We are a start-up selling small machine-tending cells, and five pilot customers are waiting for theirs. Each cell needs a floor-mounted six-axis industrial robot arm; our drive cabinet and control software are ready.

1. Payload 7 kg at the tool flange. Reach 822 mm from the base's vertical axis to the wrist point, as all our cells are laid out.
2. Repeatability ±0.05 mm.
3. At least 150°/s on the three main axes and 240°/s on the wrist axes.
4. Travel of at least: base ±150°; shoulder 50° behind upright to 105° ahead; elbow 90° either side of straight; forearm roll ±170°; wrist bend ±90°; tool ±300°.
5. Our floor plates have four M16 threads on a 290 mm square and two 10 mm dowels, at (−155, 105) and (155, −105) from the centre. Our grippers take six M4 screws on a 23 mm circle and an 11 mm locating bore.
6. The base, with its cable socket, fits a 400 mm square. The arm weighs no more than 110 kg, for our hoist.
7. The cabinet feeds 200 V servo motors, 2,300 W in all. The arm unplugs at one place.
8. Loss of power must not drop the arm, nor lose its position over eight weeks switched off.
9. A runaway at full speed, reach and load on the base, shoulder, elbow or wrist bend must be stopped by the arm itself.
10. Dry indoor use, 5 to 40 °C. Routine drive adjustments are made with the arm bolted down.
11. 60 arms a year, the first five within five months. Build cost up to €16,000 each, without cabinet; dedicated tooling up to €10,000 in all.
12. The maker is a machine builder with its own machining and assembly, and regular suppliers of castings, forgings, extrusions, sheet metal, weldments, mouldings, prints, heat treatment, coatings and electronics.

## Design

**What 7 kg at 822 mm asks of each axis**

I split the reach into 92 mm from the base axis to the shoulder, 290 mm of upper arm and 440 mm of forearm. The tool flange lies 118 mm beyond the wrist point. The payload weighs 68.7 N, so it loads the shoulder with 68.7 × 0.848 = 58 N m and the elbow with 68.7 × 0.558 = 38 N m. The links' own weight brings these to about 160 and 75 N m, an estimate to be tested.

For ±0.05 mm I use strain wave reducers on all six axes. Motor output below assumes a rated speed of 3,000 rpm and 70% efficiency.

| Axis | Must hold, N m | Motor, total ratio | Motor gives, N m | Rated / peak at joint, N m | Speed at 4,500 rpm |
|---|---|---|---|---|---|
| J1 base | 0 (inertia only) | 750 W, 151.5 | 253 | 178 / 433 | 175°/s |
| J2 shoulder | 160 | 750 W, 120 | 200 | 178 / 433 | 225°/s |
| J3 elbow | 75 | 400 W, 120 | 107 | 87 / 204 | 225°/s |
| J4 roll | 9 | 200 W, 80 | 36 | 29 / 56 | 335°/s |
| J5 bend | 9 | 100 W, 100 | 22 | 22 / 56 | 270°/s |
| J6 tool | load's offset | 100 W, 50 | 11 | 7 / 23 | 540°/s |

The motors add up to 2,300 W. J6 can hold 7 kg with its centre 7 / 68.7 = 0.10 m off the axis. At J1 the payload is 7 × 0.94² = 6.2 kg m², and the links add about 8 by estimate. Rated torque then gives 178 / 14.2 = 12.5 rad/s², before the rotor's own inertia.

**Where the motors, bearings and cables go**

| Choice | Alternative | Why it loses |
|---|---|---|
| J2, J3 and J5 motors beside their joints, on belts | Motor in line with the reducer | The 144 mm shoulder motor would reach y = −252; the belted joint's cover ends at −143 |
| Joints carried on both sides | Reducer alone, overhung | A 24 kN stop force on the far side acts 132 mm from the reducer's rollers: 3.2 kN m of tilt |
| Hollow J1 reducer, motor beside it | Motor on the J1 axis | It blocks the only central way for the cables |
| Links milled from plate, tube and billet | Sand castings | Patterns for the turret, cheeks, arm, elbow, fork and wrist would use up the tooling money and delay the first five |
| Outside cable loops at J4 and J5 | Hollow reducers there too | The J4 motor could not sit in line inside the tube, and both gears would cost more |

The last two rows are decided by the €16,000 and the €10,000. So is sharing: J2 and J3 use the same input shaft, input bearings and driven pulley, and J4 and J5 use the same reducer size.

**A base that also holds the J1 drive**

A 312 mm aluminium drum stands on a 340 mm square steel plate. Under its 24 mm deck hang 60 mm posts, a 10 mm motor plate and the 144 mm motor: 214 mm in a space of 232. The posts' screws lie in slots of the deck outside the turret, so the J1 belt is tensioned from above. Five looms, 19 mm across together, rise through a 30 mm guard tube.

**Shoulder and elbow between two walls**

The J2 motor lies across the turret, on the J1 axis. The cheeks lean 30° forward, because the arm's travel of −60° to +120° is then 90° either side of them.

On the near side, the reducer carries the link. On the far side, a hollow steel journal carries a ball bearing and lets the looms through. The journal has 0.4 mm of play in its seat until the reducer is tight. It then centres itself on the bearing and is screwed down. At J2 and J3 it is also reamed together with its link for two 8 mm dowels, which carry the force of the stop. A spare journal must therefore be reamed anew.

**A forearm that turns at its front end**

The forearm tube stands still, with the J4 motor and reducer inside. It is 86 mm outside and 80 mm inside. The static moment at its flange is about 60 N m, and 60,000 / 15,700 mm³ gives 4 MPa. A short steel shaft turns the fork. A ball bearing in the tube's mouth supports it 59 mm ahead of the reducer's rollers.

The shaft is steel because of the cold end of the range. An aluminium one would lose 55 × 11×10⁻⁶ × 15 = 0.009 mm of its 0.02 mm grip between 20 and 5 °C.

**Stopping a runaway**

The energies, strokes and peak forces here are estimates to be tested.

- **J1:** 105 J. Each buffer takes up 50° of arc, so buffers in the turret's groove would leave too little of the turn. They sit in the deck instead, with a hardened slider between them whose nose runs in the groove.
- **J2:** 158 J, and up to 24 kN on a 20 mm pin seated 35 mm deep. With the force 15.5 mm outside the seat, its edge sees 24,000 / (20 × 35) × (1 + 6 × 33 / 35) = 228 MPa. A 20 mm seat would see about 520 MPa, beyond the yield of 6061-T6.
- **J3:** 54 J, on two buffers on the arm's web.
- **J5:** 3.5 J, on one of two rings on pins in the fork, one for each direction.

**Looms that twist instead of bending**

One 7 mm loom runs to each motor. They are held on both sides of every joint that they cross. At J4 and J5 they bend in the outside loops; at J1 to J3 they twist.

| Joint | Twist from mid-range | Free length | Twist per metre (rated 360°) |
|---|---|---|---|
| J1 | 170° | 0.52 m | 327° |
| J2 | 90° | 0.28 m | 321° |
| J3 | 105° | 0.45 m | 233° |

They end at one connector at the rear of the drum. A lithium cell behind a second panel keeps the encoders' turn counts.

**Making 60 a year without tooling**

| Pieces | Material | Process |
|---|---|---|
| Base plate | mild steel S235 | laser-cut blank, faced and drilled |
| Drum | aluminium 6061-T6 tube | sawn, milled |
| Deck, cheeks, upper arm, elbow block and housings, fork, wrist body and plate | aluminium 6061-T6 | milled |
| Turret, forearm tube, input caps | aluminium 6061-T6 | turned, milled |
| Input and wrist shafts, J4 shaft, journals | steel C45 | turned, milled, ground |
| J1 stop slider | alloy steel 42CrMo4 | milled, hardened to 40 HRC |
| Motor plates | mild steel S235 | laser-cut, milled |
| Panels, harness bracket | mild steel S235 | laser-cut, bracket bent, zinc plated |
| Covers and lids | aluminium 5052-H32 | laser-cut, turret lid bent |
| Buffers | TPU | milled from sheet; J5 turned |
| Cable tube, cable bush | acetal | turned |
| Loom outlet | PA12 | printed |
| Battery board | FR4 | etched and fitted |

Milling asks for open pockets and generous corners. Most deep ones in the upper arm and the fork have an 11 mm radius, which a 20 mm cutter can follow. Motors, reducers, belts, pulleys, bearings, seals and the connector are bought.

**Building and servicing it**

1. Screw the drum to the plate. Build the J1 drive under the deck on the bench and lower it in.
2. Add the J1 buffers and slider, the turret, the J2 motor's loom and the near cheek.
3. Hold the upper arm in place, then fit the reducer, input stage, far cheek, journal, motor and belt.
4. Repeat the joint sequence at the elbow. Add the forearm, fork and wrist.
5. Feed the other looms from the motors to the base, zero each axis and close the covers.

The J2, J3 and J5 belts are tensioned at slotted motor plates behind the side covers. The brakes hold these joints only through their belts, so before a plate is loosened, its axis is set to zero and locked with a hardened 6 mm pin through the zeroing holes in both links. The elbow's pin carries the most, about 75 / 0.060 = 1,250 N, or 44 MPa in shear. Its seat in the elbow block is 10 mm deep, and with the force 7 mm outside, the edge sees 1,250 / (6 × 10) × (1 + 6 × 12 / 10) = 171 MPa, which 6061-T6 bears. Three such pins, ground to slide in the holes, are to come with each arm and go in from the far side; they aren't in the model yet. They are 80 mm long, so they stand at least 12 mm out past the seats of the covers, and none can be left behind a closed one.

**Check against the brief**

| Need | Verdict |
|---|---|
| 7 kg | To be tested; with the load's centre at the flange, estimates give J2 160 of 178 N m and J3 75 of 87 |
| 822 mm | Met: 92 + 290 + 440 |
| ±0.05 mm | To be tested |
| Speeds | Met in short moves, at 4,500 rpm: 175°/s or more on the main axes, 270°/s or more at the wrist |
| Travel | Met: ±170°; −60 to +120°; ±105° about straight; ±190°; ±105°; ±360° |
| Floor and gripper | Met: 18 mm holes for M16 on a 290 mm square, 10 mm dowel holes at (−155, 105) and (155, −105); six M4 on 23 mm, 11 mm bore |
| 400 mm square | Met: 340 mm plate; the connector reaches 176 mm behind the axis |
| 110 kg | Met: about 85 kg planned; link estimates add up to about 90 |
| 200 V, 2,300 W, one plug | Met: 2 × 750 + 400 + 200 + 2 × 100 = 2,300 W, through one connector |
| Held without power | Spring-applied brakes on all six motors; to be tested |
| Position over eight weeks | At 1 mA at most, 1,344 h take 1.34 Ah of an AA lithium cell's 2.4 or so; to be tested |
| Runaway | Stops on all four axes, but J2's overloads its support bearing and stays open (see below); the others to be tested |
| 5 to 40 °C | To be tested |
| Adjustment in place | Met once the locking pins are supplied: J1's screws stand 115 mm or more from the axis, outside the turret's 109; the other plates lie behind side covers |
| 60 a year, five in five months | Not shown: no moulds or patterns to wait for, but machining hours and the lead times of bought parts have to be worked out |
| €16,000 and €10,000 | Not costed; milled links, shared drive parts and outside loops serve them, but quotes for all parts are needed before release |

These weak spots remain:

- J2 has only 18 N m in hand and J3 only 12, and each 100 mm that the load's centre moves out costs both of them 7. Both sums must be redone with weighed links.
- The hardest J2 stop puts nearly all of its 24 kN on a bearing with a static rating of 23 kN: 24 × 132 / 134.5 = 23.6 kN, which can dent its races. It needs a bearing with a higher static rating, or a buffer with a lower peak force, before release.
- J4 and J6 have software limits only. The brief asks for no stop on either, but a J4 runaway would strain the outside looms.
- The J1 belt runs round the looms, so changing it means unclipping the connector's modules and passing them through.
- With the forearm folded right back, the outside sleeve clears the upper arm by only about 10 mm; whether that is enough in fast moves has to be tried.

design.py (build123d, millimetres) builds the pieces and their assembly, and ends with product, the parts list, where each made piece names the folder of its shop programs. Its other words: bodies: what moves as one, the first standing still; joins: how the copies of a body hold; joints: a tree, each at 0 in the pose drawn; couples: gears, screws, belts and cables; cables: drawn only; order: each copy with the way it comes from, and how far; show: about six seconds of the product at work; stands: false if it is held, hung or bolted down; mounted: what a wall, door or bench holds; yearly: how many are made in a year; spec: the ratings, loads, sizes and flows of such a product; drives: what moves each axis; tools: tool points with their payload; tolerances: datums, sizes and fits that matter, by piece. Part 1 of 4:

FILE: design.py
"""Six-axis industrial arm: 7 kg payload, 822 mm to the wrist point, about 85 kg.

The arm faces +x. Belts and reducers lie on the near side (-y), journals and cables on the far side (+y).
Each link is drawn about the axis that carries it. A "place" is a Location whose +z points out of a face:
the same places put the holes in a piece and the screws in the holes.
"""
import math
from collections import namedtuple
from functools import cache

from build123d import *


# ---------------------------------------------------------------- axes
SHOULDER_X, SHOULDER_Z = 92, 587
UPPER_ARM = 290
FOREARM = 440
BASE_TURN, WRIST_PITCH = -2, 31
J1_RANGE, J2_RANGE, J3_RANGE = (-170, 170), (-60, 120), (-195, 15)
J4_RANGE, J5_RANGE, J6_RANGE = (-190, 190), (-105, 105), (-360, 360)
# An amplifier trips at its limit. Each stop takes its axis from full speed and reach with 7 kg: links, rotor, gearing, and the fall over the stroke.
# The buffers are urethane of 65 Shore D (115 to 200 MPa), those of J3 of 95 Shore A (44 to 80 MPa); a soft one gives the stroke, a hard one the force.
OVERTRAVEL = dict(J1=1, J2=0.5, J3=1, J5=0.5)  # from each limit to where its stop is first touched
# With an axis at zero, a pin passes through reamed holes in both of its links, and the encoder's zero is stored.
ZERO_PIN, SMALL_ZERO_PIN, ZERO_DEPTH = 6, 4, 10

# ---------------------------------------------------------------- standard sizes
PITCH = {3: 0.5, 4: 0.7, 5: 0.8, 6: 1, 8: 1.25, 10: 1.5, 16: 2}
CORE = {3: 2.5, 4: 3.3, 5: 4.2, 6: 5, 8: 6.8}
CLEAR = {3: 3.4, 4: 4.5, 5: 5.5, 6: 6.6, 8: 9, 10: 11, 16: 18}
SINK = {4: 8, 5: 9.5, 6: 11, 8: 15, 10: 17.5}
CAP_HEAD = {3: (5.5, 2.5), 4: (7, 3), 5: (8.5, 4), 6: (10, 5), 8: (13, 6), 10: (16, 8)}  # ISO 4762: head, key
BUTTON_HEAD = {3: (5.7, 1.65, 2), 4: (7.6, 2.2, 2.5), 5: (9.5, 2.75, 3)}  # ISO 7380: head, height, key
WASHER = {4: (4.3, 9, 0.8), 5: (5.3, 10, 1), 6: (6.4, 12, 1.6), 16: (17, 40, 3)}
LOCK_WASHER = (4.3, 8, 0.5)  # DIN 6798 A, M4
END_WASHER, END_SCREW = {5: (5.3, 20, 1.5), 3: (3.2, 12, 1)}, {5: 10, 3: 6}  # they draw a wave generator against its shoulder
EARTH_LUG = (4.3, 9, 1.5)
KEY_RISE = {3: 1.2, 4: 1.5, 5: 2, 6: 2.5}  # DIN 6885: how far a key stands over its shaft
LEAD = 0.5  # lead-in chamfer of seats, pilots and shaft ends
SLIP = 0.03  # off the diameter of a pilot
TIGHT = 0.02  # off a keyseat's width (P9)
GRIP = 0.01  # on a shaft's bearing seat (k5 to m5); all outer rings slide in H7
FLOAT = 0.4  # behind a journal's bearing, and round its pilot until it is screwed and pinned in line with the reducer
DOWEL_PLAY = 0.04  # in the reamed hole of the piece that comes off
COVER = 2  # all sheet covers


def sin(a):
    return math.sin(math.radians(a))


def cos(a):
    return math.cos(math.radians(a))


def ring(d, count, start=0):
    return [(d / 2 * cos(start + 360 * k / count), d / 2 * sin(start + 360 * k / count)) for k in range(count)]


def grid(us, vs):
    return [(u, v) for u in us for v in vs]


def both(size):
    return -size, size


# ---------------------------------------------------------------- bought drive parts
Motor = namedtuple("Motor", "watts side length flange pilot boss cord circle screw shaft reach key end grams")
M750 = Motor(750, 80, 144, 8, 70, 3, 0, 90, 6, 19, 40, 6, 6, 2800)
M400 = Motor(400, 60, 126, 6, 50, 3, 0, 70, 5, 14, 30, 5, 5, 1700)
M200 = Motor(200, 60, 110, 6, 50, 3, 1.5, 70, 5, 14, 30, 5, 5, 1400)
M100 = Motor(100, 40, 109, 5, 30, 2.5, 1, 46, 4, 8, 25, 3, 3, 700)
ENCODER, SHOULDER, SHOULDER_OUT = 22, 3, 0.5  # length of a motor's encoder cap and plug; step on its shaft's diameter, just proud of the pilot
PLUG_TURN = dict(J1=90, J2=0, J3=180, J4=0, J5=0, J6=0)  # each motor is turned so that its plug lies behind a lid or cover

# Housed cup reducers. z = 0 is the flange's input face, and the output face lies at -length.
Gear = namedtuple("Gear", "size ratio flange thick length body pilot boss cord circle screw count start "
                          "output centre out_circle out_screw out_count out_depth cup disc hub grams")
G32 = Gear(32, 100, 138, 12, 57, 113, 90, 3, 1.5, 125, 6, 12, 15, 96, 26, 55, 10, 8, 16, 82, 11, 20, 3200)
G25 = Gear(25, 100, 107, 10, 46, 86, 67, 3, 1.5, 96, 5, 8, 22.5, 73, 20, 42, 8, 8, 13, 62, 11, 20, 1500)
G17 = Gear(17, 80, 79, 8, 37, 63, 48, 2, 1.5, 71, 4, 6, 0, 50, 10, 27, 5, 6, 10, 43, 9, 17.5, 680)
G14 = Gear(14, 50, 73, 7, 37, 56, 38, 2, 1, 65, 4, 6, -15, 34, 11, 23, 4, 6, 9, 35, 7, 15.5, 520)  # turned 15 degrees for wall round its threads
LIP_SEAL = (G14.output, 42, 1.5)  # the black ring round the J6 output
NOSE, REGISTER = 3, 2  # the output stands 3 proud of its housing and enters its link by 2

# Hollow size 32 reducer of J1. z = 0 is the face that bears on the deck.
HOLLOW_D, HOLLOW_H, HOLLOW_CIRCLE, HOLLOW_SCREWS = 142, 24, 132, 12
HOLLOW_OUT_D, HOLLOW_OUT_H, HOLLOW_OUT_CIRCLE, HOLLOW_OUT_SCREWS = 115, 26, 100, 16
HOLLOW_SHAFT, HOLLOW_BORE, HOLLOW_STUB, HOLLOW_RATIO = 45, 36, 50, 101  # 100:1, with the circular spline as output
HOLLOW_END_SCREWS, HOLLOW_THREAD, PULLEY_LIP = ring(41, 6), 7, 4  # M3 in the end of its input shaft

Bearing = namedtuple("Bearing", "name bore outer width grams")
B6802, B6805 = INPUT_BEARINGS = Bearing("6802", 15, 24, 5, 7), Bearing("6805", 25, 37, 7, 22)
B6905, B6910, B6911 = Bearing("6905", 25, 42, 9, 42), Bearing("6910", 50, 72, 12, 135), Bearing("6911", 55, 80, 13, 180)
B6012 = Bearing("6012", 60, 95, 18, 415)  # static rating 23 kN

Belt = namedtuple("Belt", "pitch teeth width small large")
J1_BELT, J2_BELT, J3_BELT, J5_BELT = Belt(5, 72, 15, 30, 45), Belt(5, 113, 15, 30, 36), Belt(5, 85, 15, 30, 36), Belt(3, 113, 6, 32, 40)
Tooth = namedtuple("Tooth", "line back depth radius rim width screw")  # HTD: pitch line, belt back, tooth; pulley flange, width, set screw
TOOTH = {5: Tooth(0.57, 1.7, 2.1, 1.5, 2, 20, 4), 3: Tooth(0.38, 1.2, 1.2, 0.85, 1, 9, 3)}

# Input stage of a belted reducer, measured outward from the reducer's input face.
# A wave spring pushes the two outer rings apart and takes up their play. The pulley is a bell, so that the belt runs over the outer bearing.
# It is centred on the shaft's end, screwed to its face and pinned; the large one's screws alone grip twice the peak of 5.8 N m.
Key = namedtuple("Key", "w length shaft z")
Spring = namedtuple("Spring", "bore outer free newtons")
Hub = namedtuple("Hub", "top screw length count circle pin pin_l")
Stage = namedtuple("Stage", "bearing first gap spring clip groove clip_bore mouth boss collar wave wave_end end key pulley_at hub")
LARGE_STAGE = Stage(B6805, 6, 4.5, Spring(32, 36.5, 8, 150), 1.5, 39, 32, 33.5, 43, 28.5, 14, 19.5, 5, Key(5, 14, 14, -10), 11, Hub(31, 4, 10, 3, 16, 4, 10))
SMALL_STAGE = Stage(B6802, 4.5, 5, Spring(20.5, 23.5, 8, 60), 1.2, 25.2, 20.5, 21.5, 29, 17.5, 8, 17, 3, Key(3, 8, 8, -5.5), 12.5, Hub(25, 3, 8, 2, 9, 3, 8))
CAP_LIP, BELL_CLEAR, END_PLAY = 1, 1, 0.1  # over the outer bearing; between a cap's boss and its pulley; at a circlip or a hub
SEAL_LAND, SEAL_W, PILOT_LEAD = 3, 2, 0.3  # a cap's O-ring lies in a groove outside the pilot, which keeps its whole depth

# Motor plates: size, corner radius, thickness, screw, its places, direction of the slots.
Plate = namedtuple("Plate", "w h corner thick screw ears slot")
SLIDE = 4  # length of the slots that tension a belt


def dial(r, angle):
    """(x, z) at an angle from upright, leaning forward."""
    return r * sin(angle), r * cos(angle)


def leaned(points):
    """(x, z) about the shoulder, in the frame of the cheeks, which are drawn upright."""
    return [(x * cos(CHEEK_LEAN) - z * sin(CHEEK_LEAN), x * sin(CHEEK_LEAN) + z * cos(CHEEK_LEAN)) for x, z in points]


def pressed(d):
    """The reamed hole that grips a pin."""
    return d - round(0.002 * d + 0.008, 2)


def pilot_seat(d):
    """A seat too wide for the boring head is milled, and has more play."""
    return d + 0.1 if d > 100 else d


def centres(belt):
    """Distance between the two pulleys of a belt."""
    straight = belt.pitch * (belt.teeth - (belt.small + belt.large) / 2)
    step = belt.pitch * (belt.large - belt.small) / math.pi
    return round((straight + math.sqrt(straight ** 2 - 2 * step ** 2)) / 4, 1)


# ---------------------------------------------------------------- base
PLATE_SIDE, PLATE_T, PLATE_CORNER, PLATE_BLEND = 340, 20, 10, 8  # faced on both sides, flat and parallel within 0.05
PLATE_OPENING, BASE_COVER_D, BASE_RECESS, BASE_COVER_SCREWS = 244, 272, (274, 5), ring(258, 6)
ANCHORS, EDGE_HOLE, EDGE_SINK = grid(both(145), both(145)), 112, 10
EDGE_THREAD = 11
FLOOR_DOWEL, FLOOR_DOWEL_DEPTH, FLOOR_DOWELS = 10, 12, [(-155, 105), (155, -105)]  # reamed from below: the robot finds its place again
DRUM_D, DRUM_H, DRUM_FOOT_EDGE = 312, 256, 1
DRUM_WALL = 18
DRUM_SCREWS, DRUM_DOWELS, DRUM_DOWEL_HOLE = ring(DRUM_D - DRUM_WALL, 8, 22.5), ring(DRUM_D - DRUM_WALL, 2, 90), 8.2
DECK_D, DECK_T, DECK_BORE, DECK_SEAT, DECK_RECESS = 304, 24, 117, pilot_seat(HOLLOW_D), 4
DECK_RIM, DECK_SCREWS, DECK_DOWEL = DECK_D - 0.3, ring(289, 12, 15), (144.5, 0)
# J1 stop: a nose runs in a groove under the turret. Its steel slider lies between two buffers in the deck, and the turret keeps it down.
# 105 J squeeze a buffer by 20 mm at most, where it fills 85% of its pocket, and put up to 15 kN on the nose.
J1_STOP_R, J1_NOSE, J1_GROOVE, J1_GROOVE_DEPTH = 92, 16, 18, 13
J1_POCKET, J1_POCKET_DEPTH, J1_POCKET_ARC, J1_BUFFER_H = 29, 17, 59, 15
SLIDER_W, SLIDER_H, SLIDER_TOP, SLIDER_ARC, NOSE_ROOT = 28.4, 18.5, 31, 18, 1
BULGE = 8  # a buffer is so much narrower than its groove
J1_ZERO_R, J1_ZERO_SLOT = 108, (4.5, 36)  # the zero pin stands in the deck and in a slot of the turret: depth, height
# The J1 motor hangs on four posts. Their screws lie in slots of the deck, outside the turret, so the belt is tensioned on the mounted robot.
J1_PLATE = Plate(78, 220, 10, 6, 6, grid([-25], both(100)) + grid([28], both(50)), None)
J1_PLATE_TAPER = (-20, 52)  # its outer corners are cut back from this x to this y
POST_FLATS, POST_L, POST_THREAD, POST_SINK = 13, 60, 16, (13, 9)
PANEL_X, PANEL_Z, PANEL_W, PANEL_H, PANEL_T = -144, 126, 116, 200, 4
HATCH_TURN = -90  # a second panel on the far side carries the cell and opens on the J1 belt
PANEL_WINDOW, PANEL_SCREWS = (84, 180, 11), grid(both(51), (-86, 0, 86))
CELL_AT, HOLDER_HOLES = (0, 9), [(-23.2, 6), (23.2, -6)]  # AA holder
INLET_AT, INLET_CUT, INLET_SCREWS = -30, (35, 86), grid(both(16), both(51.5))  # size 16B bulkhead housing
BOARD_AT, BOARD_SIZE, BOARD_T, BOARD_PLUG, BOARD_SCREWS, STANDOFF = 58, (78, 52), 1.6, -16, grid(both(34), both(21)), 10
EARTH_AT = (32, -30)

# ---------------------------------------------------------------- turret and cheeks
TURRET_Z, TURRET_D, TURRET_H = 278, 218, 208
TURRET_FLAT, TURRET_STEP, SLOPE_X, SLOPE = 86, 45, 42, 39
TURRET_BORE, TURRET_FLOOR, TURRET_RECESS, SLOPE_RELIEF = 150, 20, 4, (5, 1)
GREASE_Z, GREASE_AT = 7, -47  # a plugged hole into the stop groove
LID_INSET, LID_BEND, LID_SLOPE, LID_SHOULDER, LID_SCREW = 0.5, 2, 84, 31, 70
LID_SCREWS = grid([-80], both(45))
GUARD_D, GUARD_BORE, GUARD_L, GUARD_FLANGE, GUARD_T, GUARD_SCREWS = 34, 30, 100, 60, 4, ring(48, 3)
CHEEK_R, CHEEK_L, CHEEK_LEAN = 88, 200, 30
NEAR_CHEEK, FAR_CHEEK = 141, 124  # outer faces, under the covers
CHEEK_EDGE = 1.5  # the chamfer toward the arm; it clears the elbow housing's cove over the stroke of the J2 stop
CHEEK_WALL, CHEEK_FLOOR = 12, 10
JOURNAL_FLAT, CHEEK_BOSS, BOSS_CORNER = 52, 52.5, 11  # the far cheek is solid beyond a flat on its journal, and holds the stop pin there
PIN_SEAT, PIN_DRIFT = 35, 6.6  # the pin is pressed to the floor of its seat, and driven out through a hole
CHEEK_COVER_SCREWS = grid(both(82), (-2, -196))
J2_MOTOR = (-SHOULDER_X, -round(math.sqrt(centres(J2_BELT) ** 2 - SHOULDER_X ** 2), 1))  # on the J1 axis
J2_WINDOW, CABLE_WINDOW, CABLE_WINDOW_AT = (86, 88, 9), (44, 56, 9), -12
CHEEK_SCREWS, CHEEK_DOWELS = grid(both(56), (-22, 2, 26)), grid(both(56), [46])  # about the J2 motor
J2_PLATE = Plate(80, 126, 20, 6, 6, grid(both(16), both(54)), 90 + math.degrees(math.atan2(J2_MOTOR[0], -J2_MOTOR[1])))

# ---------------------------------------------------------------- upper arm
ARM_R, ARM_TOP_R, ARM_HALF, ARM_PAD, PAD_R, PAD_TIP = 89, 73, 82, 85, 92, 8
ARM_EDGE = 1.5  # the chamfer round the pads and the shoulder
ARM_EDGE_END, ARM_EDGE_TIP = 55, 1  # the shoulder's chamfer runs out below the pads in its cutter's cone, whose tip stands off the edge
GAP_HALF, GAP_FLOOR, GAP_CORNER, WEB_HALF, WEB_ROUND, FRONT_RECESS, RECESS_COVE = 66, 204, 11, 57, 6, 97, 5
BUMPER_HOLES = grid(both(14.5), [166])
# The rear recess has its full width only above the J2 stop groove, and a narrow tongue beside it: the groove keeps a wall of 5 all round.
REAR_RECESS, REAR_TONGUE, ARM_POCKET_X, WEB_STEP = 64, (-53, 53, 28, 90), 24, (-36, 4)
# J3 stop: the block lands on two buffers on the web. 54 J turn it 7 degrees further at most, and metal meets at 9.
J3_BUFFER_Y, J3_BUFFER_W, J3_LOBE, J3_SADDLE, J3_BUFFER_ROUND = 44, 20, (12, 35), 8, 3.5
ARM_POCKET, ARM_WAY = (-50, 50, 70, 186, 11), (-16, 38, 32, 100, 11)  # y from, to, z from, to, corner radius
ARM_COVER, ARM_COVER_TONGUE = (-62, 62, 66, 194), (-50, 50, 30, 90)
ARM_COVER_SCREWS = grid(both(44), [48]) + grid(both(56), (115, 180))
J3_MOTOR = (0, UPPER_ARM - centres(J3_BELT))
J3_WINDOW, J3_WAY, J3_WAY_Y = (68, 72, 11), (-34, 34, 108, 170, 11), 45
J3_PLATE = Plate(106, 66, 15, 6, 5, grid(both(44), both(18)), 90)
HOUSING_R, HOUSING_CORNER, HOUSING_END, HOUSING_DEPTH, HOUSING_COVE = 70, -155, -194, 32, 3  # about J3
HOUSING_WALL, HOUSING_FOOT, HOUSING_FIXING, HOUSING_SINK = 12, 0.8, grid(both(64), [-65]), 9
HOUSING_SCREWS = grid(both(64), (4, -133))

# ---------------------------------------------------------------- elbow and forearm
BLOCK_HALF, BLOCK_R, BLOCK_LOW, BLOCK_FRONT = 59, 62, 58, 78
BLOCK_CHAMFER, BLOCK_CHAMFER_L, CHAMFER_RUN_OUT = 8, 32, 5
BLOCK_BORE_L, BLOCK_WAY, BLOCK_WAY_X = 28, (-27, 27, -27, 33, 9), 34
# Under a flush lid three looms rise in the rear well and are clamped on a rib. One drops to the J4 plug in the front well.
# Two stay in the channel to the block's front, so that their loop begins clear of the upper arm when the forearm folds right back.
# They lie between rubber pads and leave through a plastic outlet with a bell mouth, on whose neck their sleeve is tied.
CHANNEL_LID, CHANNEL_SCREWS, LID_PLAY = (-15, BLOCK_FRONT, -42, 26), grid((23, 64), (-37, 20)), 0.3
CHANNEL_Y, CHANNEL_W, CHANNEL_DEPTH = -19.5, 23, 12  # the depth under the lid
WELLS, WELL_Y, WELL_FLOOR, WELL_CORNER = ((-10, 17), (29, 58)), 14, 29, 6.5
LOOM_PAD, LOOM_PADS = (11, 22, 3), (23, 64)  # under and over the looms, on the rib and behind the outlet
OUTLET_X, OUTLET_L, OUTLET_FLANGE, OUTLET_PLAY = 70, 26.5, 4, 0.3  # its flange is caught in a cross slot under the lid
OUTLET_BORE, OUTLET_WALL, OUTLET_HEAD, OUTLET_BELL, OUTLET_ENTRY = 7.6, 2, (5, 4), 3.5, 1.5  # the head's length and wall; radii of both mouths
TUBE_D, TUBE_FLANGE, TUBE_FLANGE_T, TUBE_FLAT = 86, 112, 8, 46
TUBE_SCREWS = [p for p in ring(100, 8) if abs(p[1]) > 1]
TUBE_L, TUBE_BORE, TUBE_SPIGOT, TUBE_WEB = 181, B6911.outer, 4, 13
TUBE_DOWEL, OUTLET_NOTCH = ring(100, 1, 67.5), (-70, -8, 47, 70, 6.5)  # the outlet lies in a notch of the flange
FORK_R, FORK_REAR, FORK_NEAR, FORK_FAR, FORK_GAP, FORK_THROAT, THROAT_CORNER = 57, -203, 93, 68, 38, -59, 9
FORK_COVER_SCREWS = grid((-185, -8), both(51.5))
FORK_SLOT, FORK_SLOT_AT, FORK_DRAIN, FORK_WINDOW = (74, 22), (-107, -3), (-80, -42), (-160, -64, -22, 22)
FORK_WALL, FORK_END, FORK_CORNER, FORK_ROOM, FORK_WAY = 11, 14, 11, (-66, -55), (-170, -140, -44, 44)
FORK_LID, FORK_LID_SCREWS, LID_NOTCH = (-202, -60, -68, 51), grid((-185, -75), (-61, 43)), (-98, 0, -10, 34, 8)
FORK_NEAR_FLOOR, FORK_FAR_FLOOR, FORK_BUSH, GLAND_AT = 67, 48, (47, -33), (-118, 8)
J5_MOTOR, J5_WINDOW = (-centres(J5_BELT), 0), (50, 44, 5.5)
J5_PLATE = Plate(48, 80, 8, 5, 4, grid(both(13), both(32)), 0)
J5_PLUG_BAY = (-16, 16, 20, 45, 6.5)  # about the J5 motor: its plug lifts straight out through the fork's top
# J5 stop: the wrist's top and underside land on two buffers, on pins in the near prong.
# 3.5 J turn it 2.5 degrees further at most, and metal meets at 4; 6 kN put 115 MPa on the edge of a pin's seat.
J5_STOP_Z, J5_PIN, J5_BUFFER_D, J5_BUFFER_L = 33, (10, 45), 24, 15
# The tube reaches into the fork and carries a ball bearing in its mouth, 59 ahead of the J4 reducer's own.
# Of 125 N m of tilt at peak torque the ball bearing takes two thirds (1.5 kN), and the crossed rollers 40 of their 64 N m.
J4_AT, J4_ZERO_X = 86, -198.5  # the reducer's input face, along the tube; the zero pin, under the fork's lid
FORK_SOCKET, FORK_BACK = (88, 24), 38  # the room for the tube's mouth; the wall to the motor room
J4_SHAFT_L = FOREARM + FORK_REAR + FORK_SOCKET[1] + REGISTER - BLOCK_FRONT - J4_AT - G17.length
J4_COLLAR, J4_COLLAR_L, J4_SINK, J4_SCREWS, J4_THREAD = 62, 4, 10, ring(44, 6, 30), 15
# The shaft is steel, so the inner ring keeps its grip (m5) when cold. A circlip holds that ring against the collar.
J4_GRIP, J4_CLIP, J4_GROOVE_W, J4_WAIST = 0.02, (52, 62, 2), 2.15, (40, 5, 38, 3)  # DIN 471, 55; the waist's diameter, ends and corners

# ---------------------------------------------------------------- wrist
WRIST_HALF, WRIST_FRONT, WRIST_PLATE_T, WRIST_CHAMFER = 35, 71, 10, 7
WRIST_WINDOW, WRIST_OPENING, WRIST_PORT, WRIST_DOWELS = (44, 66, -20, -2, 4.5), 30, 2, [(-29, -26), (29, 26)]
WRIST_ROOM, WRIST_SCREWS, WRIST_SLOT = 22, ring(58, 2, 100) + ring(58, 2, 160), (-44, -2, -16, 16, 5.5)  # the J6 plug lifts out through the slot
CLIP_AT = (7, 10)  # P-clip of the J6 loom

# ---------------------------------------------------------------- the three joints that are carried on both sides
# seat: the reducer flange bears at y = -seat. face: the inner link's sides. floor: the journal bears at y = floor.
# back: the output screws' heads lie at y = -back. room: the bore behind the bearing, which ends at y = -deep.
# cap: the input cap's thickness; rim: that under its screws, whose heads stay 2.5 or more below the belt.
# zero: the zero pin's place about the axis. A stop's buffer takes "buffer" degrees of its groove at each end.
# A journal centres itself on its bearing once the reducer is screwed tight. Those that a stop loads are then reamed with their link for two dowels.
Journal = namedtuple("Journal", "flange thick pilot pilot_l bore circle screw count dowels liner")
Liner = namedtuple("Liner", "bore length flange")  # a flanged plastic bush, in which the looms twist
Stop = namedtuple("Stop", "r at pin length groove depth buffer")
Joint = namedtuple("Joint", "name range gear motor belt plate stage cap rim seat face floor back room deep bearing journal stop zero")
# J2 stop: 158 J squeeze a buffer by 19 mm at most, where it fills 87% of its groove. Up to 24 kN on the pin give 230 MPa on the edge of its seat.
J2 = Joint("J2", J2_RANGE, G32, M750, J2_BELT, J2_PLATE, LARGE_STAGE, 8, 4, TURRET_FLAT + CHEEK_FLOOR, ARM_HALF, TURRET_FLAT + CHEEK_FLOOR, 35, 77, 16,
           B6012, Journal(126, 6, 97, 8, 44, 108, 5, 6, 112, Liner(40, 40, 52)), Stop(66, CHEEK_LEAN, 20, 60, 28, 24, 57), (0, -68))
J3 = Joint("J3", J3_RANGE, G25, M400, J3_BELT, J3_PLATE, LARGE_STAGE, 6, 6, ARM_PAD - G25.thick, BLOCK_HALF, ARM_PAD, 25, 64, 25,
           B6910, Journal(108, 6, 74, 12, 39, 90, 5, 6, 92, Liner(35, 36, 47)), None, (40, -45))
J5 = Joint("J5", J5_RANGE, G17, M100, J5_BELT, J5_PLATE, SMALL_STAGE, 5, 5, FORK_NEAR_FLOOR - G17.thick, WRIST_HALF, FORK_FAR_FLOOR, 27, 38, 0,
           B6905, Journal(66, 5, 44, 8, 18, 55, 4, 4, None, None), None, (40, 0))
JOURNAL_DOWEL, LINER_T = (8, 16), 2
J2_BUFFER_H, J2_BUFFER_HORN = 22, 5  # degrees from the pin's middle to a buffer's face

# ---------------------------------------------------------------- harness
CABLE_D, CABLE_BEND, CABLE_PITCH, TRUNK_BEND, SLEEVE_D = 7, 21.5, 7.2, 28, 30
BUSH_D, BUSH_BORE, BUSH_L, BUSH_FLANGE, BUSH_FLAT, BUSH_T, BUSH_TONGUE, BUSH_SCREWS = 20, 16, 10, 40, 12.5, 3, 14, ring(30, 2)
TIE_W, TIE_T, TIE_HEAD, BUSH_TIE, SLEEVE_TIE = 3.6, 1, 4.4, 9, 87
GLAND_D, GLAND_THREAD, GLAND_H, GLAND_NUT = 16, 8, 25, 5  # M16 x 1.5
# P-clips open to go round their looms, and the screw draws them shut: six looms lie 21.4 across, four 17.2, one 7.
Clip = namedtuple("Clip", "bore wall width reach foot screw")
BASE_CLAMP, ARM_CLAMP, LOOM_CLIP = Clip(20, 2.5, 12, 19.5, 1.6, 5), Clip(16, 2.5, 12, 17.5, 1.6, 5), Clip(6.4, 1.3, 10, 11, 1.3, 4)
INLET_DEPTH, SERVICE_LOOP = 18, (-50, -95, 50)  # the bight in the drum takes up the twist of J1 and lets the panel come out
BRACKET_FACE, BRACKET_W, BRACKET_FOOT, BRACKET_LEG, BRACKET_SCREWS = -18, 56, -41, 68, grid([-34], both(20))
TURRET_CLIP, CLIP_POST = (-33, 0), (4.3, 8, 22)
CHEEK_FOOT, CHEEK_CLAMP_R, ARM_CLAMP_YZ = 392, 160, (17, 58)  # where the looms turn up the far cheek; their clamps before and behind J2
CHEEK_RUN = math.degrees(math.atan2(SHOULDER_X, SHOULDER_Z - CHEEK_FOOT))

# ================================================================ features
DOWN, UP = (Align.CENTER, Align.CENTER, Align.MAX), (Align.CENTER, Align.CENTER, Align.MIN)
CUT, HERE = Mode.SUBTRACT, [(0, 0)]


def at_x(x, out, points=HERE):
    return [Location(Plane((x, y, z), (0, out, 0), (out, 0, 0))) for y, z in points]


def at_y(y, out, points=HERE):
    return [Location(Plane((x, y, z), (1, 0, 0), (0, out, 0))) for x, z in points]


def at_z(z, out, points=HERE):
    return [Location(Plane((x, y, z), (1, 0, 0), (0, 0, out))) for x, y in points]


def on(frame, places):
    return [frame * place for place in places]


def about(centre, points):
    return [(centre[0] + u, centre[1] + v) for u, v in points]


def radial(r, z, angle=0):
    """A place on a cylinder about z, pointing outward."""
    return Rot(0, 0, angle) * Pos(r, 0, z) * Rot(0, 90, 0)


def hole(places, d, depth, lead=0):
    with Locations(*places):
        Cylinder(d / 2, depth, align=DOWN, mode=CUT)
        if lead:
            Cone(d / 2, d / 2 + lead, lead, align=DOWN, mode=CUT)


def tapped(places, m, depth):
    """A blind thread, drilled 2.5 pitches deeper."""
    hole(places, m, depth)
    hole(places, CORE[m], depth + 2.5 * PITCH[m])


def sunk(places, m, depth, through):
    """A clearance hole with a counterbore for a cap screw."""
    hole(places, SINK[m], depth)
    hole(places, CLEAR[m], through)


def turned(outline, mode=Mode.ADD):
    """Revolves (diameter, z) corners about z."""
    with BuildSketch(Plane.XZ) as section:
        Polygon(*[(d / 2, z) for d, z in outline], align=None)
    revolve(section.sketch, Axis.Z, mode=mode)


def along_x(sketch, x0, x1, mode=Mode.ADD):
    extrude(Plane.YZ.offset(x0) * sketch, amount=x1 - x0, dir=(1, 0, 0), mode=mode)


def along_y(sketch, y0, y1, mode=Mode.ADD):
    extrude(Plane.XZ.offset(-y0) * sketch, amount=y1 - y0, dir=(0, 1, 0), mode=mode)


def along_z(sketch, z0, z1, mode=Mode.ADD):
    extrude(Plane.XY.offset(z0) * sketch, amount=z1 - z0, dir=(0, 0, 1), mode=mode)


def span(u0, u1, v0, v1, corner=0):
    with BuildSketch() as s:
        with Locations(((u0 + u1) / 2, (v0 + v1) / 2)):
            RectangleRounded(u1 - u0, v1 - v0, corner) if corner else Rectangle(u1 - u0, v1 - v0)
    return s.sketch


def window(w, h, corner=0, at=(0, 0)):
    return span(at[0] - w / 2, at[0] + w / 2, at[1] - h / 2, at[1] + h / 2, corner)


def polygon(*corners):
    with BuildSketch() as s:
        Polygon(*corners, align=None)
    return s.sketch


def octagon(side, corner):
    with BuildSketch() as s:
        Rectangle(side, side)
        chamfer(s.vertices(), corner)
    return s.sketch


def stepped(wide, narrow, corner):
    with BuildSketch() as s:
        add(span(*wide, corner))
        add(span(*narrow, corner))
    return s.sketch


def link_outline(r0, r1, length):
    """Two circles, at the origin and at (0, length), and their tangents."""
    lean = math.degrees(math.asin((r0 - r1) / length))
    (a, b), (c, d) = (r0 * cos(lean), r0 * sin(lean)), (r1 * cos(lean), length + r1 * sin(lean))
    with BuildSketch() as s:
        with BuildLine():
            ThreePointArc((-a, b), (0, -r0), (a, b))
            Line((a, b), (c, d))
            ThreePointArc((c, d), (0, length + r1), (-c, d))
            Line((-c, d), (-a, b))
        make_face()
    return s.sketch


def nose_outline(r, end):
    """Round about the origin, and square at x = end."""
    with BuildSketch() as s:
        with BuildLine():
            ThreePointArc((0, -r), (-math.copysign(r, end), 0), (0, r))
            Polyline((0, r), (end, r), (end, -r), (0, -r))
        make_face()
    return s.sketch


# ---------------------------------------------------------------- features that J2, J3 and J5 share
def gear_screws(gear):
    return ring(gear.circle, gear.count, gear.start)


def output_screws(gear):
    return ring(gear.out_circle, gear.out_count)


def motor_screws(motor, turn=0):
    return ring(motor.circle, 2 if motor is M100 else 4, 45 + turn)


def journal_screws(j):
    return ring(j.journal.circle, j.journal.count, 0 if j.journal.count == 6 else 45)


def output_face(j):
    return j.seat + j.gear.thick - j.gear.length


def jacking_threads(j):
    """Two screws in these draw the journal out, with its bearing."""
    return ring(j.journal.circle, 2, 30 if j.journal.count == 6 else 0)


def journal_dowels(j, side=1):
    """In the journal's flange; side -1: in its link, which faces it."""
    return ring(j.journal.dowels, 2, side * 150) if j.journal.dowels else []


def stop_reach(j, past):
    """Angles of the stop pin on the inner link, so far past the two limits."""
    return j.stop.at - j.range[1] - past, j.stop.at - j.range[0] + past


def stop_ends(j):
    """Angles of the groove's two ends."""
    return stop_reach(j, OVERTRAVEL[j.name] + j.stop.buffer)


def arc_groove(r, first, last, width):
    with BuildSketch() as s:
        with BuildLine(mode=Mode.PRIVATE) as path:
            ThreePointArc(*[dial(r, a) for a in (first, (first + last) / 2, last)])
        SlotArc(path.edge(), width)
    return s.sketch


def arc_band(r, first, last, width):
    """Like a groove, with square ends."""
    inner, outer = [[dial(r + side * width / 2, a) for a in (first, (first + last) / 2, last)] for side in both(1)]
    with BuildSketch() as s:
        with BuildLine():
            ThreePointArc(*inner)
            Line(inner[-1], outer[-1])
            ThreePointArc(*outer[::-1])
            Line(outer[0], inner[0])
        make_face()
    return s.sketch


def buffer_outline(r, groove, face, end):
    """Square at the angle face, and round where it bears in the end of its groove."""
    tip, width = end + math.degrees(BULGE / 2 / r), groove - BULGE
    with BuildSketch() as s:
        add(arc_band(r, face, tip, width))
        with Locations(dial(r, tip)):
            Circle(width / 2)
    return s.sketch


def stop_groove(j):
    return arc_groove(j.stop.r, *stop_ends(j), j.stop.groove)


def inner_link_seats(j):
    """The reducer's output on the near side; the bearing, the zero hole and the stop groove on the far side."""
    gear, out = j.gear, output_face(j)
    hole(at_y(-j.face, -1), gear.body + 2, j.face - out - REGISTER, LEAD)
    hole(at_y(-out - REGISTER, -1), gear.output, REGISTER)
    hole(at_y(j.face, 1), j.bearing.outer, j.bearing.width + FLOAT, LEAD)
    hole(at_y(j.face, 1, [j.zero]), ZERO_PIN, ZERO_DEPTH)
    hole(at_y(j.face, 1), j.room, j.face + j.deep)
    hole(at_y(-j.back, 1, output_screws(gear)), CLEAR[gear.out_screw], out - j.back)
    if j.back > j.deep:
        hole(at_y(-j.deep, 1, output_screws(gear)), SINK[gear.out_screw], j.back - j.deep)
    if j.stop:
        along_y(stop_groove(j), j.face - j.stop.depth, j.face, CUT)


def reducer_seat(j, inner, centre=(0, 0), thread=0):
    """In the outer link's near wall, whose inner face lies at y = -inner."""
    hole(at_y(-j.seat, -1, [centre]), pilot_seat(j.gear.body), j.seat - inner, LEAD)
    places = at_y(-j.seat, -1, about(centre, gear_screws(j.gear)))
    tapped(places, j.gear.screw, thread) if thread else hole(places, j.gear.screw, j.seat - inner)


def journal_seat(j, inner, zero, centre=(0, 0), thread=0):
    """In the outer link's far wall, whose inner face lies at y = inner."""
    hole(at_y(j.floor, 1, [centre]), j.journal.pilot, j.floor - inner, LEAD)
    hole(at_y(j.floor, 1, about(centre, zero)), ZERO_PIN, j.floor - inner)
    places = at_y(j.floor, 1, about(centre, journal_screws(j)))
    tapped(places, j.journal.screw, thread) if thread else hole(places, j.journal.screw, j.floor - inner)
    if j.journal.dowels:
        hole(at_y(j.floor, 1, about(centre, journal_dowels(j, -1))), pressed(JOURNAL_DOWEL[0]), j.floor - inner)


def seal_groove(unit):
    """Diameter and depth of the step round the pilot of a reducer or motor that takes its O-ring."""
    return unit.pilot + 2.7 * unit.cord, 0.8 * unit.cord


# ================================================================ base
def base_plate_outline():
    with BuildSketch() as s:
        add(octagon(PLATE_SIDE, PLATE_CORNER))
        fillet(s.vertices(), PLATE_BLEND)
        Circle(PLATE_OPENING / 2, mode=CUT)
        with Locations(*ANCHORS):
            Circle(CLEAR[16] / 2, mode=CUT)
    return s.sketch


def edge_holes():
    level = PLATE_T / 2
    return [*at_x(PLATE_SIDE / 2, 1, [(0, level)]), *[at for out in both(1) for at in at_y(out * PLATE_SIDE / 2, out, grid(both(EDGE_HOLE), [level]))]]


def make_base_plate():
    with BuildPart() as p:
        along_z(base_plate_outline(), 0, PLATE_T)
        sunk(at_z(0, -1, DRUM_SCREWS), 8, 9, PLATE_T)
        hole(at_z(0, -1, DRUM_DOWELS), pressed(8), PLATE_T)
        hole(at_z(0, -1), *BASE_RECESS)
        tapped(at_z(BASE_RECESS[1], -1, BASE_COVER_SCREWS), 4, 8)
        tapped(edge_holes(), 6, EDGE_THREAD)
        hole(edge_holes(), 6, EDGE_THREAD, (EDGE_SINK - 6) / 2)
        hole(at_z(0, -1, FLOOR_DOWELS), FLOOR_DOWEL, FLOOR_DOWEL_DEPTH)
    return p.part


def make_base_cover():
    return cover(Circle(BASE_COVER_D / 2), BASE_COVER_SCREWS, 4)


def make_drum():
    with BuildPart() as p:
        Cylinder(DRUM_D / 2, DRUM_H, align=UP)
        chamfer(p.faces().sort_by(Axis.Z)[0].edges(), DRUM_FOOT_EDGE)
        hole(at_z(DRUM_H, 1), DRUM_D - 2 * DRUM_WALL, DRUM_H)
        hole(at_z(DRUM_H, 1), DECK_D, DECK_T, LEAD)
        tapped(at_z(DRUM_H - DECK_T, 1, DECK_SCREWS), 6, 15)
        tapped(at_z(0, -1, DRUM_SCREWS), 8, 17)
        hole(at_z(0, -1, DRUM_DOWELS), DRUM_DOWEL_HOLE, 14)
        hole(at_z(DRUM_H - DECK_T, 1, [DECK_DOWEL]), pressed(6), 11)
        for turn in (0, HATCH_TURN):
            seat = Rot(0, 0, turn) * at_x(PANEL_X, -1, [(0, PANEL_Z)])[0]
            extrude(seat * window(DRUM_D, PANEL_H + 4), amount=DRUM_WALL, mode=CUT)
            extrude(seat * window(*PANEL_WINDOW), amount=-2 * DRUM_WALL, mode=CUT)
            tapped(on(seat, at_z(0, 1, PANEL_SCREWS)), 4, 9)
    return p.part


J1_MOTOR = (centres(J1_BELT), 0)
J1_POSTS = about(J1_MOTOR, J1_PLATE.ears)
J1_SWING = J1_RANGE[1] + OVERTRAVEL["J1"] - math.degrees((J1_GROOVE - J1_NOSE) / 2 / J1_STOP_R)
J1_GROOVE_ENDS, J1_POCKET_ENDS = [[side - 90 for side in both(arc)] for arc in (J1_SWING, J1_POCKET_ARC)]


def j1_groove():
    return arc_groove(J1_STOP_R, *J1_GROOVE_ENDS, J1_GROOVE)


def j1_pocket():
    return arc_groove(J1_STOP_R, *J1_POCKET_ENDS, J1_POCKET)


def post_slot(at, width):
    with BuildSketch() as s:
        with Locations(at):
            SlotCenterToCenter(SLIDE, width)
    return s.sketch


def make_deck():
    with BuildPart() as p:
        Cylinder(DECK_RIM / 2, DECK_T, align=UP)
        hole(at_z(DECK_T, 1), DECK_BORE, DECK_T)
        hole(at_z(0, -1), DECK_SEAT, DECK_RECESS, LEAD)
        along_z(j1_pocket(), DECK_T - J1_POCKET_DEPTH, DECK_T, CUT)
        sunk(at_z(DECK_T, 1, DECK_SCREWS), 6, 7, DECK_T)
        tapped(at_z(DECK_RECESS, -1, ring(HOLLOW_CIRCLE, HOLLOW_SCREWS, 15)), 5, 13)
        for at in J1_POSTS:
            along_z(post_slot(at, CLEAR[6]), 0, DECK_T, CUT)
            along_z(post_slot(at, POST_SINK[0]), DECK_T - POST_SINK[1], DECK_T, CUT)
        hole(at_z(0, -1, [DECK_DOWEL]), 6 + DOWEL_PLAY, 8)
        hole(at_z(DECK_T, 1, [(0, J1_ZERO_R)]), ZERO_PIN, ZERO_DEPTH)
    return p.part


def slider_outline():
    return arc_band(J1_STOP_R, *both(SLIDER_ARC), SLIDER_W)


def make_j1_stop_slider():
    with BuildPart() as p:
        along_z(slider_outline(), 0, SLIDER_H)
        with Locations((0, J1_STOP_R, SLIDER_H)):
            Cylinder(J1_NOSE / 2, SLIDER_TOP - SLIDER_H, align=UP)
        fillet(p.faces().filter_by(Axis.Z).sort_by(Axis.Z)[1].inner_wires()[0].edges(), NOSE_ROOT)
        chamfer(p.faces().sort_by(Axis.Z)[-1].edges(), LEAD)
    return p.part


def make_j1_buffer():
    with BuildPart() as p:
        along_z(buffer_outline(J1_STOP_R, J1_POCKET, SLIDER_ARC, J1_POCKET_ARC), 0, J1_BUFFER_H)
    return p.part


def plate_outline(plate):
    with BuildSketch() as s:
        if plate is J1_PLATE:
            (x, y), w, h = J1_PLATE_TAPER, plate.w / 2, plate.h / 2
            Polygon((-w, -h), (x, -h), (w, -y), (w, y), (x, h), (-w, h), align=None)
            fillet(s.vertices(), plate.corner)
            with Locations(*plate.ears):
                Circle(CLEAR[plate.screw] / 2, mode=CUT)
        else:
            RectangleRounded(plate.w, plate.h, plate.corner)
            with Locations(*plate.ears):
                SlotCenterToCenter(SLIDE, CLEAR[plate.screw], rotation=plate.slot, mode=CUT)
    return s.sketch


def motor_plate(plate, motor, turn=0):
    """The motor's flange bears on z = 0."""
    with BuildPart() as p:
        along_z(plate_outline(plate), 0, plate.thick)
        hole(at_z(0, -1), motor.pilot, plate.thick, LEAD)
        hole(at_z(0, -1, motor_screws(motor, turn)), motor.screw, plate.thick)
    return p.part


def make_j1_motor_plate():
    return motor_plate(J1_PLATE, M750)


def make_j2_motor_plate():
    return motor_plate(J2_PLATE, M750)


def make_j3_motor_plate():
    return motor_plate(J3_PLATE, M400)


def make_j5_motor_plate():
    return motor_plate(J5_PLATE, M100, PLUG_TURN["J5"])


def hatch_outline():
    with BuildSketch() as s:
        RectangleRounded(PANEL_W, PANEL_H, 5)
        with Locations(*PANEL_SCREWS):
            Circle(CLEAR[4] / 2, mode=CUT)
    return s.sketch


def panel_outline():
    with BuildSketch() as s:
        add(hatch_outline())
        with Locations((0, INLET_AT)):
            RectangleRounded(*INLET_CUT, 7, mode=CUT)
    return s.sketch


PANEL_THREADS = [*about((0, INLET_AT), INLET_SCREWS + BRACKET_SCREWS), EARTH_AT]
PANEL_STANDOFFS, STANDOFF_D = about((0, BOARD_AT), BOARD_SCREWS), 4.2


def make_connector_panel():
    with BuildPart() as p:
        along_z(panel_outline(), 0, PANEL_T)
        hole(at_z(PANEL_T, 1, PANEL_THREADS), 4, PANEL_T)
    return p.part


def make_service_panel():
    with BuildPart() as p:
        along_z(hatch_outline(), 0, PANEL_T)
        hole(at_z(PANEL_T, 1, PANEL_STANDOFFS), STANDOFF_D, PANEL_T)
    return p.part


def clip_screw(place, clip, rise=0):
    """A clip's looms run along x of its place, and its screw stands toward -y."""
    return place * Pos(0, -clip.reach, rise)


def clip_eye(clip):
    return clip.wall + clip.bore / 2


BRACKET_BEND = BRACKET_FACE - 2 * PANEL_T  # where the bend begins; its radius is one thickness
BRACKET_CLAMP_AT = at_x(BRACKET_FACE, 1, [(0, 10 - BRACKET_LEG)])[0] * Rot(0, 0, 90)


def make_harness_bracket():
    with BuildPart() as p:
        along_z(span(BRACKET_FOOT, BRACKET_BEND, *both(BRACKET_W / 2)), -PANEL_T, 0)
        revolve(Plane.YZ.offset(BRACKET_BEND) * span(*both(BRACKET_W / 2), -PANEL_T, 0), Axis((BRACKET_BEND, 0, -2 * PANEL_T), (0, 1, 0)), 90)
        along_x(span(*both(BRACKET_W / 2), -BRACKET_LEG, -2 * PANEL_T), BRACKET_FACE - PANEL_T, BRACKET_FACE)
        hole(at_z(0, 1, BRACKET_SCREWS), CLEAR[4], PANEL_T)
        hole([clip_screw(BRACKET_CLAMP_AT, BASE_CLAMP)], BASE_CLAMP.screw, PANEL_T)
    return p.part


def make_battery_board():
    with BuildPart() as p:
        along_z(window(*BOARD_SIZE), 0, BOARD_T)
        hole(at_z(BOARD_T, 1, BOARD_SCREWS + about(CELL_AT, HOLDER_HOLES)), 3.2, BOARD_T)
    return p.part


# ================================================================ turret and cheeks
J2_MOTOR_Z = SHOULDER_Z + J2_MOTOR[1] - TURRET_Z
SLOPE_FACE = Plane((SLOPE_X, 0, TURRET_H), (cos(SLOPE), 0, -sin(SLOPE)), (sin(SLOPE), 0, cos(SLOPE)))
TURRET_CLIP_AT = Pos(*TURRET_CLIP, TURRET_FLOOR)


def zero_slot():
    return span(*both(ZERO_PIN / 2), -ZERO_PIN, J1_ZERO_SLOT[1], 2.5)


def turret_section():
    outside = [(TURRET_D - 2 * LEAD, 0), (TURRET_D, LEAD), (TURRET_D, TURRET_H)]
    inside = [(TURRET_BORE, TURRET_H), (TURRET_BORE, TURRET_FLOOR), (GUARD_D, TURRET_FLOOR), (GUARD_D, TURRET_RECESS),
              (HOLLOW_OUT_D, TURRET_RECESS), (HOLLOW_OUT_D, LEAD), (HOLLOW_OUT_D + 2 * LEAD, 0)]
    return outside, inside


def make_turret():
    with BuildPart() as p:
        turned(sum(turret_section(), []))
        extrude(SLOPE_FACE * window(2 * TURRET_D, 2 * TURRET_D), amount=TURRET_H, mode=CUT)
        along_z(span(SLOPE_X - SLOPE_RELIEF[0], TURRET_D, *both(TURRET_D)), TURRET_H - SLOPE_RELIEF[1], TURRET_H, CUT)  # clears the lid's bend
        for out in both(1):
            along_y(span(*both(TURRET_D), TURRET_STEP, TURRET_H), *sorted((out * TURRET_FLAT, out * TURRET_D)), CUT)
            tapped(at_y(out * TURRET_FLAT, out, about((0, J2_MOTOR_Z), CHEEK_SCREWS)), 8, 17)
            hole(at_y(out * TURRET_FLAT, out, about((0, J2_MOTOR_Z), CHEEK_DOWELS)), pressed(8), 12)
        along_y(window(*J2_WINDOW, at=(0, J2_MOTOR_Z)), *both(TURRET_FLAT), CUT)
        hole(at_z(TURRET_FLOOR, 1, ring(HOLLOW_OUT_CIRCLE, HOLLOW_OUT_SCREWS)), CLEAR[5], TURRET_FLOOR)
        hole([*at_z(TURRET_FLOOR, 1, GUARD_SCREWS), clip_screw(TURRET_CLIP_AT, LOOM_CLIP)], 4, TURRET_FLOOR)
        along_z(j1_groove(), 0, J1_GROOVE_DEPTH, CUT)
        along_y(zero_slot(), TURRET_D / 2 - J1_ZERO_SLOT[0], TURRET_D, CUT)
        hole([radial(TURRET_D / 2, GREASE_Z, GREASE_AT)], 6, TURRET_D / 2 - J1_STOP_R)
        tapped([*at_z(TURRET_H, 1, LID_SCREWS), Location(SLOPE_FACE) * Pos(LID_SCREW, 0)], 4, 9)
    return p.part


LID_HALF, LID_SETBACK = TURRET_FLAT - LID_INSET, LID_BEND * math.tan(math.radians(SLOPE / 2))

def lid_top():
    with BuildSketch() as s:
        Circle(TURRET_D / 2 - LID_INSET)
        add(span(-TURRET_D, SLOPE_X - LID_SETBACK, *both(LID_HALF)), mode=Mode.INTERSECT)
        with Locations(*LID_SCREWS):
            Circle(CLEAR[4] / 2, mode=CUT)
    return s.sketch


def lid_slope():
    with BuildSketch() as s:
        with BuildLine():
            Polyline((LID_SHOULDER, LID_HALF), (LID_SETBACK, LID_HALF), (LID_SETBACK, -LID_HALF), (LID_SHOULDER, -LID_HALF))
            ThreePointArc((LID_SHOULDER, -LID_HALF), (LID_SLOPE, 0), (LID_SHOULDER, LID_HALF))
        make_face()
        with Locations((LID_SCREW, 0)):
            Circle(CLEAR[4] / 2, mode=CUT)
    return s.sketch


def make_turret_lid():
    with BuildPart() as p:
        along_z(lid_top(), TURRET_H, TURRET_H + COVER)
        edge = Plane.YZ.offset(SLOPE_X - LID_SETBACK) * span(*both(LID_HALF), TURRET_H, TURRET_H + COVER)
        revolve(edge, Axis((SLOPE_X - LID_SETBACK, 0, TURRET_H - LID_BEND), (0, 1, 0)), SLOPE)
        extrude(SLOPE_FACE * lid_slope(), amount=COVER, dir=SLOPE_FACE.z_dir)
    return p.part


def guard_section():
    d = GUARD_D - 0.1
    outside = [(GUARD_FLANGE, GUARD_T), (GUARD_FLANGE, 0), (d, 0), (d, LEAD - GUARD_L), (d - 2 * LEAD, -GUARD_L)]
    inside = [(GUARD_BORE + 2 * LEAD, -GUARD_L), (GUARD_BORE, LEAD - GUARD_L), (GUARD_BORE, GUARD_T - 2), (GUARD_BORE + 4, GUARD_T)]
    return outside, inside


def make_cable_tube():
    with BuildPart() as p:
        turned(sum(guard_section(), []))
        hole(at_z(GUARD_T, 1, GUARD_SCREWS), CLEAR[4], GUARD_T)
    return p.part


def cheek_outline(inset=0):
    with BuildSketch() as s:
        with Locations((0, -CHEEK_L / 2)):
            SlotCenterToCenter(CHEEK_L, 2 * (CHEEK_R - inset), rotation=90)
    return s.sketch


def far_tray():
    with BuildSketch() as s:
        add(cheek_outline(CHEEK_WALL))
        add(span(*both(CHEEK_R), CHEEK_BOSS, CHEEK_R), mode=CUT)
        fillet(s.vertices().group_by(Axis.Y)[-1], BOSS_CORNER)
    return s.sketch


def cheek_tray(out, outer, tray):
    floor = TURRET_FLAT + CHEEK_FLOOR
    along_y(cheek_outline(), *sorted((out * TURRET_FLAT, out * outer)))
    chamfer(faces().sort_by(Axis.Y)[0 if out > 0 else -1].edges(), CHEEK_EDGE)
    along_y(tray, *sorted((out * floor, out * outer)), CUT)
    hole(at_y(out * floor, out, leaned(about(J2_MOTOR, CHEEK_SCREWS))), CLEAR[8], CHEEK_FLOOR)
    hole(at_y(out * floor, out, leaned(about(J2_MOTOR, CHEEK_DOWELS))), 8 + DOWEL_PLAY, CHEEK_FLOOR)
    tapped(at_y(out * outer, out, CHEEK_COVER_SCREWS), 5, 10)


def motor_window():
    return Rot(0, 0, CHEEK_LEAN) * window(*J2_WINDOW, at=J2_MOTOR)


def make_drive_cheek():
    with BuildPart() as p:
        cheek_tray(-1, NEAR_CHEEK, cheek_outline(CHEEK_WALL))
        reducer_seat(J2, TURRET_FLAT)
        along_y(motor_window(), -J2.seat, -TURRET_FLAT, CUT)
        hole(at_y(-J2.seat, -1, leaned(about(J2_MOTOR, J2_PLATE.ears))), J2_PLATE.screw, CHEEK_FLOOR)
    return p.part


CHEEK_CLAMP_AT = Rot(0, CHEEK_RUN - CHEEK_LEAN, 0) * at_y(J2.floor, 1, [(0, -CHEEK_CLAMP_R)])[0] * Rot(0, 0, -90)
ARM_CLAMP_AT = at_x(ARM_POCKET_X, -1, [ARM_CLAMP_YZ])[0] * Rot(0, 0, 90)


def cable_window():
    return Rot(0, 0, CHEEK_LEAN) * window(*CABLE_WINDOW, at=(J2_MOTOR[0], J2_MOTOR[1] + CABLE_WINDOW_AT))


def make_cable_cheek():
    with BuildPart() as p:
        cheek_tray(1, FAR_CHEEK, far_tray())
        journal_seat(J2, TURRET_FLAT, leaned([J2.zero]))
        hole(at_y(TURRET_FLAT, -1, [(0, J2.stop.r)]), pressed(J2.stop.pin), PIN_SEAT)
        hole(at_y(FAR_CHEEK, 1, [(0, J2.stop.r)]), PIN_DRIFT, FAR_CHEEK - TURRET_FLAT)
        along_y(cable_window(), TURRET_FLAT, J2.floor, CUT)
        hole([clip_screw(CHEEK_CLAMP_AT, ARM_CLAMP)], ARM_CLAMP.screw, CHEEK_FLOOR)
    return p.part


def make_j2_buffer():
    """Hollow where the pin meets it. Only its round end is glued, so that the rest can shorten."""
    with BuildPart() as p:
        along_z(buffer_outline(J2.stop.r, J2.stop.groove, J2_BUFFER_HORN, J2.stop.buffer), 0, J2_BUFFER_H)
        hole(at_z(J2_BUFFER_H, 1, [(0, J2.stop.r)]), J2.stop.pin, J2_BUFFER_H)
    return p.part


def cover(outline, screws, m):
    with BuildPart() as p:
        along_z(outline, 0, COVER)
        hole(at_z(COVER, 1, screws), CLEAR[m], COVER)
    return p.part


def make_shoulder_cover():
    return cover(cheek_outline(), CHEEK_COVER_SCREWS, 5)


# ================================================================ input stages and journals
def last_bearing(stage):
    return stage.first + 2 * stage.bearing.width + stage.gap


def cap_section(j):
    gear, stage = j.gear, j.stage
    top, seat = last_bearing(stage) + CAP_LIP, stage.bearing.outer
    groove, floor, step = stage.first - stage.clip - END_PLAY, gear.boss + 0.2, gear.circle - SINK[gear.screw] - 2
    outside = [(gear.flange - 2 * LEAD, 0), (gear.flange, LEAD), (gear.flange, j.rim - LEAD), (gear.flange - 2 * LEAD, j.rim),
               *([(step, j.rim), (step - 2 * (j.cap - j.rim), j.cap)] if j.rim < j.cap else []),
               (stage.boss + 2, j.cap), (stage.boss, j.cap + 1), (stage.boss, top - LEAD), (stage.boss - 2 * LEAD, top)]
    inside = [(stage.mouth, top), (stage.mouth, last_bearing(stage)), (seat, last_bearing(stage)), (seat, stage.first), (stage.groove, stage.first),
              (stage.groove, groove), (seat, groove), (seat, floor + 0.3), (seat + 0.6, floor), (gear.pilot, floor), (gear.pilot, PILOT_LEAD),
              (gear.pilot + 2 * PILOT_LEAD, 0)]
    return outside, inside


def cap_seal(gear):
    """Bore of a cap's O-ring; middle diameter and depth of its groove."""
    bore = gear.pilot + 2 * SEAL_LAND
    return bore, bore + gear.cord, 0.8 * gear.cord


def input_cap(j):
    with BuildPart() as p:
        turned(sum(cap_section(j), []))
        _, d, depth = cap_seal(j.gear)
        turned([(d - SEAL_W, 0), (d + SEAL_W, 0), (d + SEAL_W, depth), (d - SEAL_W, depth)], CUT)
        hole(at_z(j.rim, 1, gear_screws(j.gear)), CLEAR[j.gear.screw], j.rim)
    return p.part


def make_j2_input_cap():
    return input_cap(J2)


def make_j3_input_cap():
    return input_cap(J3)


def make_j5_input_cap():
    return input_cap(J5)


def shaft_end(stage):
    return last_bearing(stage) + CAP_LIP + BELL_CLEAR


def shaft_section(stage):
    wave, seat, spigot, step, end = stage.wave - 0.01, stage.bearing.bore + GRIP, stage.bearing.bore - SLIP, last_bearing(stage), shaft_end(stage)
    return [(wave - 2 * LEAD, -stage.wave_end), (wave, LEAD - stage.wave_end), (wave, 0), (stage.collar, 0), (stage.collar, stage.first), (seat, stage.first),
            (seat, step - 0.3), (spigot, step), (spigot, end - PILOT_LEAD), (spigot - 2 * PILOT_LEAD, end)]


def hub_screws(hub):
    return ring(hub.circle, hub.count)


def hub_pin(hub):
    """Between two of the screws. It stands its own diameter out of the shaft."""
    return ring(hub.circle, 1, 180 / hub.count)


def hub_seat(hub):
    """The level of the screws' heads, which are sunk in the pulley."""
    return hub.top - BUTTON_HEAD[hub.screw][1] - END_PLAY


def key_place(k):
    """The floor of a keyseat on the +x side."""
    return radial(k.shaft / 2 + KEY_RISE[k.w] - k.w, k.z)


def key_outline(k, tight=0):
    with BuildSketch() as s:
        SlotOverall(k.length, k.w - tight)
    return s.sketch


def stage_shaft(stage):
    with BuildPart() as p:
        outline, hub = shaft_section(stage), stage.hub
        turned([(0, outline[0][1]), *outline, (0, outline[-1][1])])
        extrude(key_place(stage.key) * key_outline(stage.key, TIGHT), amount=stage.key.w, dir=(1, 0, 0), mode=CUT)
        tapped(at_z(-stage.wave_end, -1), stage.end, END_SCREW[stage.end])
        tapped(at_z(shaft_end(stage), 1, hub_screws(hub)), hub.screw, hub.length)
        hole(at_z(shaft_end(stage), 1, hub_pin(hub)), pressed(hub.pin), hub.pin_l - hub.pin + 1)
    return p.part


def make_input_shaft():
    return stage_shaft(LARGE_STAGE)


def make_wrist_shaft():
    return stage_shaft(SMALL_STAGE)


def journal_section(j):
    """The flange bears on z = 0; the bearing is pressed on the stub, against its shoulder."""
    n, b = j.journal, j.bearing
    pilot, shoulder, seat = n.pilot - FLOAT, b.bore + 0.3 * (b.outer - b.bore), b.bore + GRIP
    root, end = j.face - j.floor, j.face - j.floor - b.width
    outside = [(n.flange - 2 * LEAD, n.thick), (n.flange, n.thick - LEAD), (n.flange, 0), (pilot, 0), (pilot, LEAD - n.pilot_l), (pilot - 2 * LEAD, -n.pilot_l),
               (shoulder, -n.pilot_l), (shoulder, root), (seat, root), (seat, end + LEAD), (seat - 2 * LEAD, end)]
    inside = [(n.bore + 2, end), (n.bore, end + 1), (n.bore, n.thick - 2), (n.bore + 4, n.thick)]
    return outside, inside
